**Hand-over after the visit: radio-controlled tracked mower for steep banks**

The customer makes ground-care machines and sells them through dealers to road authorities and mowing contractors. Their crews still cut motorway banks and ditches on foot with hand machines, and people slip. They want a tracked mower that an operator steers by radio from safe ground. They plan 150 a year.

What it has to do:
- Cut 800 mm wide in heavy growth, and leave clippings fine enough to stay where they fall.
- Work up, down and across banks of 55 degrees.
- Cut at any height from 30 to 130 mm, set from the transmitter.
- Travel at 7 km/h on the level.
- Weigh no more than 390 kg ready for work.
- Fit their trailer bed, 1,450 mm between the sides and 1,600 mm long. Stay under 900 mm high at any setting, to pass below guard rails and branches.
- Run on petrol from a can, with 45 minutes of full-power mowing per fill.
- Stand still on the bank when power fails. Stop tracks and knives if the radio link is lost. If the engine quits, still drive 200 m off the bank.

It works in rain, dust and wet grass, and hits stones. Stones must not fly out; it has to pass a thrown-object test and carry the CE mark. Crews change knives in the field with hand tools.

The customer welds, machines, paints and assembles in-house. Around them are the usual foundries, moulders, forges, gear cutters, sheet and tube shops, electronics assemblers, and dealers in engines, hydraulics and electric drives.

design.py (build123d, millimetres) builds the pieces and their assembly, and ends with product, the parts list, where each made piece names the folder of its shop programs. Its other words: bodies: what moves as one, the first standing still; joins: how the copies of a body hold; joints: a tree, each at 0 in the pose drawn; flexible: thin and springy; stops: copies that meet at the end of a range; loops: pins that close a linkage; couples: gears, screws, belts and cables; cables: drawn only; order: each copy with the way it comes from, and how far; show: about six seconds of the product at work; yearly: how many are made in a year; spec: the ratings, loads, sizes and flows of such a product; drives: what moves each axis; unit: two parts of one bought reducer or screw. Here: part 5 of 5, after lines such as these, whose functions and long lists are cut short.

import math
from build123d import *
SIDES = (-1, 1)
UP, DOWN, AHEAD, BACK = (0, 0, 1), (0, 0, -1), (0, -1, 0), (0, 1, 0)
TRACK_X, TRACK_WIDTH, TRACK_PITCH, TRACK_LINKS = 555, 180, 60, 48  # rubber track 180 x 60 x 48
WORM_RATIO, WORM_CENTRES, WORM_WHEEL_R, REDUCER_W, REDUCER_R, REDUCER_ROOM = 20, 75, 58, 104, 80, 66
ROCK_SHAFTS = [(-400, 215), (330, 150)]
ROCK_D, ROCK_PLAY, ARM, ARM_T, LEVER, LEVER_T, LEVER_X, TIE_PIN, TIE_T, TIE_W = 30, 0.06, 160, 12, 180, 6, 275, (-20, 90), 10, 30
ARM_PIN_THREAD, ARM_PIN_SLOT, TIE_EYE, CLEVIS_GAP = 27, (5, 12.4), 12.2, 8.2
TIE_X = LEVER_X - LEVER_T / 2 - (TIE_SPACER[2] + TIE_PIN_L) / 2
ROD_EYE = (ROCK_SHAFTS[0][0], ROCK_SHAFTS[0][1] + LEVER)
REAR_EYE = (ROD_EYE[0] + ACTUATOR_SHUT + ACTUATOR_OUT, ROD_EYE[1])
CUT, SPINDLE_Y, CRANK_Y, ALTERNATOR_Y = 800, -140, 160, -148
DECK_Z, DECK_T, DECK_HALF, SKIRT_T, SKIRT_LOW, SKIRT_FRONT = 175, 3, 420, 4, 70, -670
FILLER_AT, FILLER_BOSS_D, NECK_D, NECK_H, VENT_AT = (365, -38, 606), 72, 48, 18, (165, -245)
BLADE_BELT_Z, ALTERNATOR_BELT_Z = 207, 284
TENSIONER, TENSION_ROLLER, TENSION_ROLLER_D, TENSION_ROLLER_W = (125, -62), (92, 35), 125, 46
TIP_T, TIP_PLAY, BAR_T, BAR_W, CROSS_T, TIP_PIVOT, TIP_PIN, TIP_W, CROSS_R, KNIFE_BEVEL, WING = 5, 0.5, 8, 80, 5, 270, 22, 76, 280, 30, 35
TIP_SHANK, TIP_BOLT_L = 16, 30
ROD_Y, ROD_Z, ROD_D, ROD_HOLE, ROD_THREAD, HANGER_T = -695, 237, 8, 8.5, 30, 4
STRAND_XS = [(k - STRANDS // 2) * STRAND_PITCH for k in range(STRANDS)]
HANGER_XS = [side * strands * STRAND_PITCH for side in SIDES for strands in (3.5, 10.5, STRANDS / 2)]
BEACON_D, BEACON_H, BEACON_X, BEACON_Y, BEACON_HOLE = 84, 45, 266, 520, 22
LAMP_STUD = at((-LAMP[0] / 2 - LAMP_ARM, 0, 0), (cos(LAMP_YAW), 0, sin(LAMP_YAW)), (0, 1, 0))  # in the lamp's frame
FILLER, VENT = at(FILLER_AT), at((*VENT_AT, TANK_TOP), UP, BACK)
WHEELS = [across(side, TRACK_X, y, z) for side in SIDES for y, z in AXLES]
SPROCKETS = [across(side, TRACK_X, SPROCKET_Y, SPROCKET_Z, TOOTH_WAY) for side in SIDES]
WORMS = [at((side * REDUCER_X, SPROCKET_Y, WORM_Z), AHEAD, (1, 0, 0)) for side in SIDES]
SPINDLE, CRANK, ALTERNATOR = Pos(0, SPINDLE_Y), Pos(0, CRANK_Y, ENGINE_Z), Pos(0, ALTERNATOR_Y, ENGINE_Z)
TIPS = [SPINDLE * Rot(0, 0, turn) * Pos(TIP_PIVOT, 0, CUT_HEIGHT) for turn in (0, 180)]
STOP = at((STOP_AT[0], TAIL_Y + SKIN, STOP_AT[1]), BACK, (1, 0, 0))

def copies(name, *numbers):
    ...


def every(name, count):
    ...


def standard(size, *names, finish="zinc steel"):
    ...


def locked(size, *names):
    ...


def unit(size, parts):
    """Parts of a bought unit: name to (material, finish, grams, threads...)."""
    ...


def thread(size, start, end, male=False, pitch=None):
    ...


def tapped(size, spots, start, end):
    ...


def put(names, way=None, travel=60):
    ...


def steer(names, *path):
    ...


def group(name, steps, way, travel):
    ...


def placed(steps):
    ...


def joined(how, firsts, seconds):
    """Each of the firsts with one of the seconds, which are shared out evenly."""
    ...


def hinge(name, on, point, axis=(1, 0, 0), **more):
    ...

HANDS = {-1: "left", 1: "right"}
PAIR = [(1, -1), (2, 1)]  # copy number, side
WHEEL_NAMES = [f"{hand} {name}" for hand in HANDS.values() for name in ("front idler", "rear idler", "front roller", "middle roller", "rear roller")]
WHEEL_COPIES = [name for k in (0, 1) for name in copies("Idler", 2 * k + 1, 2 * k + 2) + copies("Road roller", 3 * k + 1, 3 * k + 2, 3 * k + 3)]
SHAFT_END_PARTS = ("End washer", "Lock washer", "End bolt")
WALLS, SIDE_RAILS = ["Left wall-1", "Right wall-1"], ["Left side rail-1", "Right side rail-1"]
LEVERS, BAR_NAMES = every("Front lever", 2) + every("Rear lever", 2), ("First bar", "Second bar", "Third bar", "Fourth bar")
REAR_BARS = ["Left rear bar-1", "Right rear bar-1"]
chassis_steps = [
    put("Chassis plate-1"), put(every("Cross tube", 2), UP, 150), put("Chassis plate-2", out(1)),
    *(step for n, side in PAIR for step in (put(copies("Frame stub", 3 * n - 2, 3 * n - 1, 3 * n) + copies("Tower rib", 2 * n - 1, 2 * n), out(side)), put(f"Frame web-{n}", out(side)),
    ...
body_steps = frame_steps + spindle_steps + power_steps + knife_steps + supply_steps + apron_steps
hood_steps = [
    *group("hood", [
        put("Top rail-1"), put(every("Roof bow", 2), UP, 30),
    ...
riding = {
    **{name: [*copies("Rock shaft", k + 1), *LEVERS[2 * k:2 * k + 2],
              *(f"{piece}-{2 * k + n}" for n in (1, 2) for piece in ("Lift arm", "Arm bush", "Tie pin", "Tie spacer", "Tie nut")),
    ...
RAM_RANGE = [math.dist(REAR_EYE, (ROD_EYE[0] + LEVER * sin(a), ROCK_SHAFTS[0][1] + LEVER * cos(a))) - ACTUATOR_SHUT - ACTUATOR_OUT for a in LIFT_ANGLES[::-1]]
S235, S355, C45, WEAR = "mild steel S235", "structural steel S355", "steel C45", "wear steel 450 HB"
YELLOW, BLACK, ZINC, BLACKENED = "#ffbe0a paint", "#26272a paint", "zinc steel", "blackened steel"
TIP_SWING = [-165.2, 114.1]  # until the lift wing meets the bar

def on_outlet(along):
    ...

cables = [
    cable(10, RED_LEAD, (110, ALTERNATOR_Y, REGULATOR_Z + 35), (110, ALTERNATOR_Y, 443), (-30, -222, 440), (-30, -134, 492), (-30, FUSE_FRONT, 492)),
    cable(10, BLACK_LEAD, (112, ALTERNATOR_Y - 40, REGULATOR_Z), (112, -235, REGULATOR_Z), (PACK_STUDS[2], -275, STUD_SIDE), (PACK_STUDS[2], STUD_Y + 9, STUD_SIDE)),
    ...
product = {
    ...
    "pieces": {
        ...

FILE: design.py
        **unit("LED work lamp 12 V 12 W, IP67, with guard and M8 side stud", {
            "Work lamp": ("aluminium", "black paint", 280, thread(8, LAMP_STUD.position, (LAMP_STUD * Pos(0, 0, -18)).position, True)),
            "Lamp lens": ("PC", "#f3dfcb plastic", 20)}),
        **unit("LED beacon 12 V 9 W, IP67", {
            "Beacon base": ("PC", "black plastic", 110, *tapped(5, [(-BEACON_HOLE, side * BEACON_HOLE) for side in SIDES], 0, 9)),
            "Red dome": ("PC", "#e2500f plastic", 35), "Amber dome": ("PC", "#ff9a10 plastic", 35)}),
        **unit("link chain DIN5685-A 6 x 24, 8 links, zinc-plated", {"Chain strand": ("mild steel", ZINC, 138)}),
        **unit("sealed ball bearing 6206-2RS C3", {"Spindle bearing inner": ("bearing steel", "bright steel", 70),
                                                "Spindle bearing outer": ("bearing steel", "bright steel", 130)}),
        **unit("flanged composite bush 30 x 34 x 26, flange 42", {"Rock bush": ("steel strip with bronze and PTFE lining", "tin-plated steel", 46)}),
        **unit("flanged composite bush 16 x 18 x 12, flange 24", {"Arm bush": ("steel strip with bronze and PTFE lining", "tin-plated steel", 6)}),
        **unit("low-head shoulder screw 16 x 16, M12, 12.9, with locking patch", {
            "Arm pin": ("alloy steel 12.9", BLACKENED, 75, thread(12, (0, 0, 0), (0, 0, -ARM_PIN_THREAD), True))}),
        **unit("short shoulder screw 12 x 16, M10, 12.9, with locking patch", {"Tie pin": ("alloy steel 12.9", BLACKENED, 40, thread(10, (0, 0, 0), (0, 0, -16), True))}),
        **unit("nylon spacer 12.2 x 24 x 5", {"Tie spacer": ("PA6", "black plastic", 2)}),
        **unit("shoulder screw 10 x 30, M8, ISO 7379, 12.9", {"Eye pin": ("alloy steel 12.9", BLACKENED, 33, thread(8, (0, 0, 0), (0, 0, -13), True))}),
        **unit("blade bolt M16 with 22 x 5.5 shoulder, plain shank and low head, 10.9", {
            "Blade bolt": ("alloy steel 10.9", BLACKENED, 90, thread(TIP_SHANK, (0, 0, 1 - BAR_T), (0, 0, -TIP_BOLT_L), True))}),
        **unit("flange bolt 7/16-20 UNF x 1 1/4, grade 8, with locking patch", {"Crank bolt": ("alloy steel", ZINC, 70, thread(11.11, (0, 0, 0), (0, 0, -32), True, 1.27))}),
        **unit("heavy slotted spring pin 10 x 50 to ISO 8752", {"Spring pin": ("spring steel", "oiled spring steel", 19)}),
        **unit("parallel key DIN6885 A 8 x 7 x 40, steel C45", {"Output key": (C45, "bright steel", 17)}),
        **unit("parallel key DIN6885 A 8 x 7 x 25, steel C45", {"Spindle key": (C45, "bright steel", 10)}),
        **unit("parallel key DIN6885 A 5 x 5 x 20", {"Motor key": (C45, "bright steel", 4)}),
        **unit("hexagon weld nut M8 to DIN 929", {"Weld nut": ("mild steel", BLACK, 5, thread(8, (0, 0, 0), (0, 0, 6.5)))}),
        **unit("rotary shaft seal 35 x 62 x 7, type AS, nbr", {"Output seal": ("rubber NBR", "black rubber", 24)}),
        **unit("wedge-locking washer pair M12", {"Lock washer": ("hardened steel", ZINC, 3)}),
        **unit("wedge-locking washer pair M10", {"Reducer washer": ("hardened steel", ZINC, 2)}),
        **unit("heavy washer 8.4 x 21 x 4 to DIN 7349, 200 HV", {"Foot washer": ("steel", ZINC, 9)}),
        **unit("rubber grommet 20 x 10 for 3 mm sheet", {"Wall grommet": ("rubber", "black rubber", 3)}),
        **unit("rubber grommet 20 x 10 for 4 mm sheet", {"Mount grommet": ("rubber", "black rubber", 3)}),
        **unit("rubber-lined P-clip 30 x 15 for M6", {"Cable clip": ("steel", "black paint", 15)}),
        **unit("square key 1/4 x 3 1/2 in", {"Crank key": (C45, "bright steel", 28)}),
        **unit("aluminium spacer 14 x 10 for M6", {"Lid spacer": ("aluminium", "aluminium", 3)}),
        **standard("BEARING 6204", "Wheel bearing inner", "Wheel bearing outer", finish="bright steel"),
        **standard("GLAND M16", "Gland", finish="black plastic"),
        **locked("ISO4017 M8x20", "Alternator bolt"), **locked("ISO4017 M8x25", "Housing bolt", "Front foot bolt"), **standard("ISO4017 M8x35", "Rear foot bolt"),
        **standard("ISO7089 M12", "Arm shim", "Arm washer"),
        **locked("ISO4017 M10x25", "Reducer bolt", "Sprocket bolt", "Engine bolt", "Tensioner bolt"), **standard("ISO7089 M8", "Alternator washer"),
        **standard("ISO4017 M10x60", "Torque pin"), **standard("ISO4017 M10x70", "Tension bolt"),
        **locked("ISO4017 M12x25", "Axle bolt", "Knife bolt"), **locked("ISO4017 M12x30", "End bolt"), **locked("ISO4017 M12x50", "Fork bolt"),
        **standard("ISO7380 M3x8", "Board screw"), **standard("ISO7380 M4x10", "Relay screw"), **standard("ISO7380 M4x25", "Box screw"),
        **locked("ISO7380 M5x10", "Unit screw", "Beacon screw"), **locked("ISO7380 M5x12", "Driver screw"),
        **locked("ISO7380 M6x10", "Shelf screw", "Tank screw", "Hood screw", "Panel screw", "Cover screw", "Side screw", "Eaves screw", "Beam screw", "Clip screw",
                 "Terminal screw"),
        **locked("ISO7380 M6x12", "Battery screw", "Apron screw", "Hatch screw"), **locked("ISO7380 M6x20", "Lid screw"),
        **standard("ISO7380 M8x20", "Mount screw"), **standard("ISO7380 M8x25", "Doubler screw"), **locked("ISO4762 M8x25", "Motor screw"),
        **standard("ISO4032 M8", "Rod counter nut"), **standard("ISO4032 M10", "Tension nut", "Tie nut"), **standard("ISO4032 M12", "Arm nut"),
        **standard("ISO7040 M8", "Eye nut", "Mount nut", "Rod nut", "Foot nut", "Lamp nut"), **standard("ISO7040 M10", "Torque pin nut"),
        **standard("ISO7040 M16", "Blade nut"),
        **standard("CLINCH M6", "Battery nut", "Shelf nut", "Tank nut", "Apron nut", "Lid nut", "Side nut", "Eaves nut", "Clip nut", "Hatch nut"),
        **standard("CLINCH M5", "Driver nut"), **standard("STANDOFF M6x10", "Standoff")},
    "bodies": {
        "chassis": ["Chassis plate-1"],
        **{f"{HANDS[side]} sprocket": [*(f"{piece}-{n}" for piece in ("Sprocket", "Sprocket hub", "Output shaft", "Worm wheel", "Output key", *SHAFT_END_PARTS)),
                                       *copies("Sprocket bolt", *range(5 * n - 4, 5 * n + 1))] for n, side in PAIR},
        **{f"{HANDS[side]} motor": [f"Worm-{n}", f"Motor rotor-{n}", f"Motor key-{n}"] for n, side in PAIR},
        **{name: [WHEEL_COPIES[k], *copies("Wheel bearing outer", 2 * k + 1, 2 * k + 2)] for k, name in enumerate(WHEEL_NAMES)},
        "deck": [name for name in placed(body_steps + hood_steps) if not any(name in body for body in riding.values())],
        **riding},
    "joins": [  # welds are MIG, but the filler neck is spin-welded
        *([tube, plate, "weld"] for tube in every("Cross tube", 2) for plate in every("Chassis plate", 2)),
        *joined("weld", every("Frame stub", 6), every("Chassis plate", 2)), *joined("weld", every("Frame stub", 6), every("Track frame", 2)),
        *joined("weld", every("Tower rib", 4), every("Chassis plate", 2)), *joined("weld", every("Tower rib", 4), every("Track frame", 2)),
        *joined("weld", every("Frame web", 2), every("Chassis plate", 2)), *joined("weld", every("Frame web", 2), every("Track frame", 2)),
        *joined("weld", every("Tower rib", 4), every("Frame web", 2)),  # 4 mm fillets close the half laps, above and below the web
        *joined("weld", every("Tension lug", 4), every("Track frame", 2)),
        *joined("press", every("Wheel bearing outer", 20), WHEEL_COPIES), *joined("press", every("Wheel bearing inner", 20), every("Axle", 10)),
        *joined("weld", ["Deck doubler-1", "Left skirt-1", "Right skirt-1", *WALLS, "Battery tray-1", *every("Actuator post", 2)], ["Deck top-1"]),
        *joined("weld", every("Wall boss", 4) + every("Post web", 2) + 2 * ["Rear beam-1"], 4 * WALLS), *joined("weld", every("Post web", 2), every("Actuator post", 2)),
        *joined("weld", every("Rock hub", 8), LEVERS + every("Lift arm", 4)), *joined("press", every("Spring pin", 8), every("Rock hub", 8)),
        *joined("press", every("Rock bush", 4), every("Wall boss", 4)), *joined("press", every("Arm bush", 4), every("Lift arm", 4)),
        *joined("press", every("Spindle bearing inner", 2), ["Spindle-1"]), *joined("press", every("Spindle bearing outer", 2), ["Spindle housing-1"]),
        *joined("weld", [*every("Rod hanger", len(HANGER_XS)), "Hood stay-1", *every("Wing stay", 2)], ["Apron-1"]), *joined("weld", every("Weld nut", 4), WALLS),
        *([bar, rail, "weld"] for n in (1, 2) for bar in (*(f"{name}-{n}" for name in BAR_NAMES), REAR_BARS[n - 1]) for rail in (SIDE_RAILS[n - 1], "Top rail-1")),
        *joined("weld", every("Cage foot", 6), 2 * SIDE_RAILS + 2 * ["Top rail-1"]), *joined("weld", every("Lamp lug", 2), SIDE_RAILS),
        *joined("weld", every("Roof bow", 2) + every("Panel tab", 2), ["Top rail-1"]), *joined("weld", every("Wing tab", 2), SIDE_RAILS),
        ["Intake collar-1", "Top cover-1", "weld"], ["Intake foam-1", "Engine shroud-1", "glue"], ["Filler neck-1", "Fuel tank-1", "weld"],
        *joined("press", every("Hatch nut", 4) + every("Apron nut", 2), ["Deck top-1"]), *joined("press", copies("Apron nut", 3, 4), WALLS),
        *joined("press", every("Side nut", 6), WALLS), *joined("press", every("Battery nut", 2), ["Battery tray-1"]),
        *joined("press", every("Tank nut", 4) + every("Shelf nut", 4), ["Shelf-1"]), *joined("press", every("Lid nut", 4) + every("Eaves nut", 6), ["Top cover-1"]),
        *joined("press", every("Driver nut", 8) + every("Standoff", 6), ["Driver plate-1"]), ["Battery foam-1", "Battery strap-1", "glue"],
        *joined("snap", ["Vent bush-1", "Outlet bush-1"], ["Fuel tank-1"]), *joined("snap", ["Vent valve-1", "Fuel outlet-1"], ["Vent bush-1", "Outlet bush-1"]),
        *joined("press", every("Clip nut", 2), WALLS), *joined("press", every("Output seal", 2), every("Reducer flange", 2))],
    "joints": [
        *(hinge(f"{HANDS[side]} sprocket", "chassis", SPROCKETS[n - 1].position) for n, side in PAIR),
        *(hinge(f"{HANDS[side]} motor", "chassis", WORMS[n - 1].position, BACK) for n, side in PAIR),
        *(hinge(name, "chassis", place.position) for name, place in zip(WHEEL_NAMES, WHEELS)),
        # The hinges of the lift don't turn all round: the rams' strokes hold the arms between -22 and 26 degrees
        hinge("lift", "chassis", (0, ROCK_SHAFTS[0][0] + ARM, ROCK_SHAFTS[0][1]), (-1, 0, 0)),
        hinge("deck", "lift", (0, *ROCK_SHAFTS[0])),
        hinge("rear rock", "deck", (0, *ROCK_SHAFTS[1]), (-1, 0, 0)),
        *(hinge(f"{hand} tie rod", "lift", (side * TIE_X, ROCK_SHAFTS[0][0] + TIE_PIN[0], ROCK_SHAFTS[0][1] + TIE_PIN[1])) for side, hand in HANDS.items()),
        *(hinge(f"{hand} actuator", "deck", (side * LEVER_X, *REAR_EYE)) for side, hand in HANDS.items()),
        *({"name": f"{hand} ram", "type": "slide", "on": f"{hand} actuator", "moves": f"{hand} ram", "at": [side * LEVER_X, *ROD_EYE], "axis": list(AHEAD), "range": RAM_RANGE}
          for side, hand in HANDS.items()),
        hinge("crankshaft", "deck", CRANK.position, DOWN), hinge("spindle", "deck", (0, SPINDLE_Y, DECK_Z), DOWN), hinge("alternator", "deck", ALTERNATOR.position, DOWN),
        hinge("belt roller", "deck", (*TENSION_ROLLER, BLADE_BELT_Z), DOWN),
        *(hinge(name, "spindle", place.position, UP, range=TIP_SWING, holds_by="load") for name, place in zip(("first tip", "second tip"), TIPS)),
        *(hinge(f"strand {k + 1}", "deck", (x, ROD_Y, ROD_Z), slack=True) for k, x in enumerate(STRAND_XS)),
        {"name": "stop button", "type": "slide", "on": "deck", "moves": "stop button", "at": list(STOP.position), "axis": list(AHEAD), "range": [0, 5]}],
    "stops": [{"joint": name, "at": end, "between": [f"Knife tip-{n}", "Knife bar-1"]} for n, name in enumerate(("first tip", "second tip"), 1) for end in TIP_SWING],
    "loops": [
        {"between": ["rear rock", "chassis"], "at": [0, ROCK_SHAFTS[1][0] + ARM, ROCK_SHAFTS[1][1]], "axis": [1, 0, 0]},
        *({"between": [f"{hand} tie rod", "rear rock"], "at": [side * TIE_X, ROCK_SHAFTS[1][0] + TIE_PIN[0], ROCK_SHAFTS[1][1] + TIE_PIN[1]], "axis": [1, 0, 0]}
          for side, hand in HANDS.items()),
        *({"between": [f"{hand} ram", "lift"], "at": [side * LEVER_X, *ROD_EYE], "axis": [1, 0, 0]} for side, hand in HANDS.items())],
    "couples": [
        *({"follows": f"{HANDS[side]} motor", "drive": f"{HANDS[side]} sprocket", "ratio": WORM_RATIO, "between": [f"Worm-{n}", f"Worm wheel-{n}"],
           "unit": True} for n, side in PAIR),
        *({"follows": name, "drive": f"{name.split()[0]} sprocket", "between": [WHEEL_COPIES[k], f"Sprocket-{k // 5 + 1}"], "belt": f"Track-{k // 5 + 1}"}
          for k, name in enumerate(WHEEL_NAMES)),
        {"follows": "spindle", "drive": "crankshaft", "between": ["Spindle pulley-1", "Clutch pulley-1"], "belt": "Blade belt-1"},
        {"follows": "belt roller", "drive": "crankshaft", "between": ["Tensioner roller-1", "Clutch pulley-1"], "belt": "Blade belt-1", "crossed": True},
        {"follows": "alternator", "drive": "crankshaft", "between": ["Alternator rotor-1", "Crank pulley-1"], "belt": "Alternator belt-1"}],
    "drives": [
        # 12 N m rated and 16 N m peak at the motor, 20:1, 80% efficient; 55 degrees of slope on grass ask 180 N m.
        # The rated torque holds to 720 degrees a second, 4.3 km/h; from there 3 kW hold to 1330 degrees a second, 8 km/h
        *({"joint": f"{HANDS[side]} sprocket", "by": [f"Motor stator-{n}", f"Motor rotor-{n}"], "rated": 192, "peak": 256, "speed": 1330, "brake": True} for n, side in PAIR),
        # The body asks about 1200 N of each ram, which cuts off at 3000 N. It has no brake, but a self-locking screw
        *({"joint": f"{HANDS[side]} ram", "by": [f"Actuator housing-{n}", f"Actuator rod-{n}"], "rated": 3000, "peak": 3000, "speed": 5, "brake": True} for n, side in PAIR),
        {"joint": "crankshaft", "by": ["Engine block-1", "Crankshaft-1"], "rated": 53, "peak": 58, "speed": 21600}],
    "cables": cables,
    "order": [*chassis_steps, *group("body", body_steps, AHEAD, 1400),
              *(step for n, side in PAIR for step in (
                  put(f"Arm shim-{n}", UP), put(f"Arm shim-{n + 2}", DOWN, 80),
                  steer(f"Arm pin-{n}", (-side * 46, 0, 0), (0, 0, 180), (side * 300, 0, 0)), steer(f"Arm pin-{n + 2}", (-side * 46, 0, 0), (0, 0, -140)),
                  *(steer(f"{piece}-{k}", (side * 20, 0, 0), (0, 0, rise), (side * 200, 0, 0)) for piece in ("Arm washer", "Arm nut") for k, rise in ((n, -25), (n + 2, 40))))),
              *hood_steps],
    "show": [
        {"move": {"right ram": RAM_RANGE[0]}, "seconds": 1.5},
        {"move": {"crankshaft": 720, "left sprocket": 360, "right sprocket": 360}, "seconds": 2, "steady": True},
        {"move": {"right ram": 15, "crankshaft": 1440}, "seconds": 1.5},
        {"move": {"crankshaft": 2160, "left sprocket": 540, "right sprocket": 180}, "seconds": 1.5, "steady": True}],
    "spec": {"grams": 390000, "size": [2 * TRACK_X + TRACK_WIDTH, None, None], "volts": 48,
             "flows": [{"of": "petrol", "bar": 0.1, "in": list((FILLER * Pos(14, 0, NECK_H / 2)).position), "out": list(on_outlet(20)), "bore": 4}],
             "loads": [*({"joint": f"{hand} sprocket", "newton_metres": 180} for hand in HANDS.values()), {"joint": "spindle", "newton_metres": 80}]}}
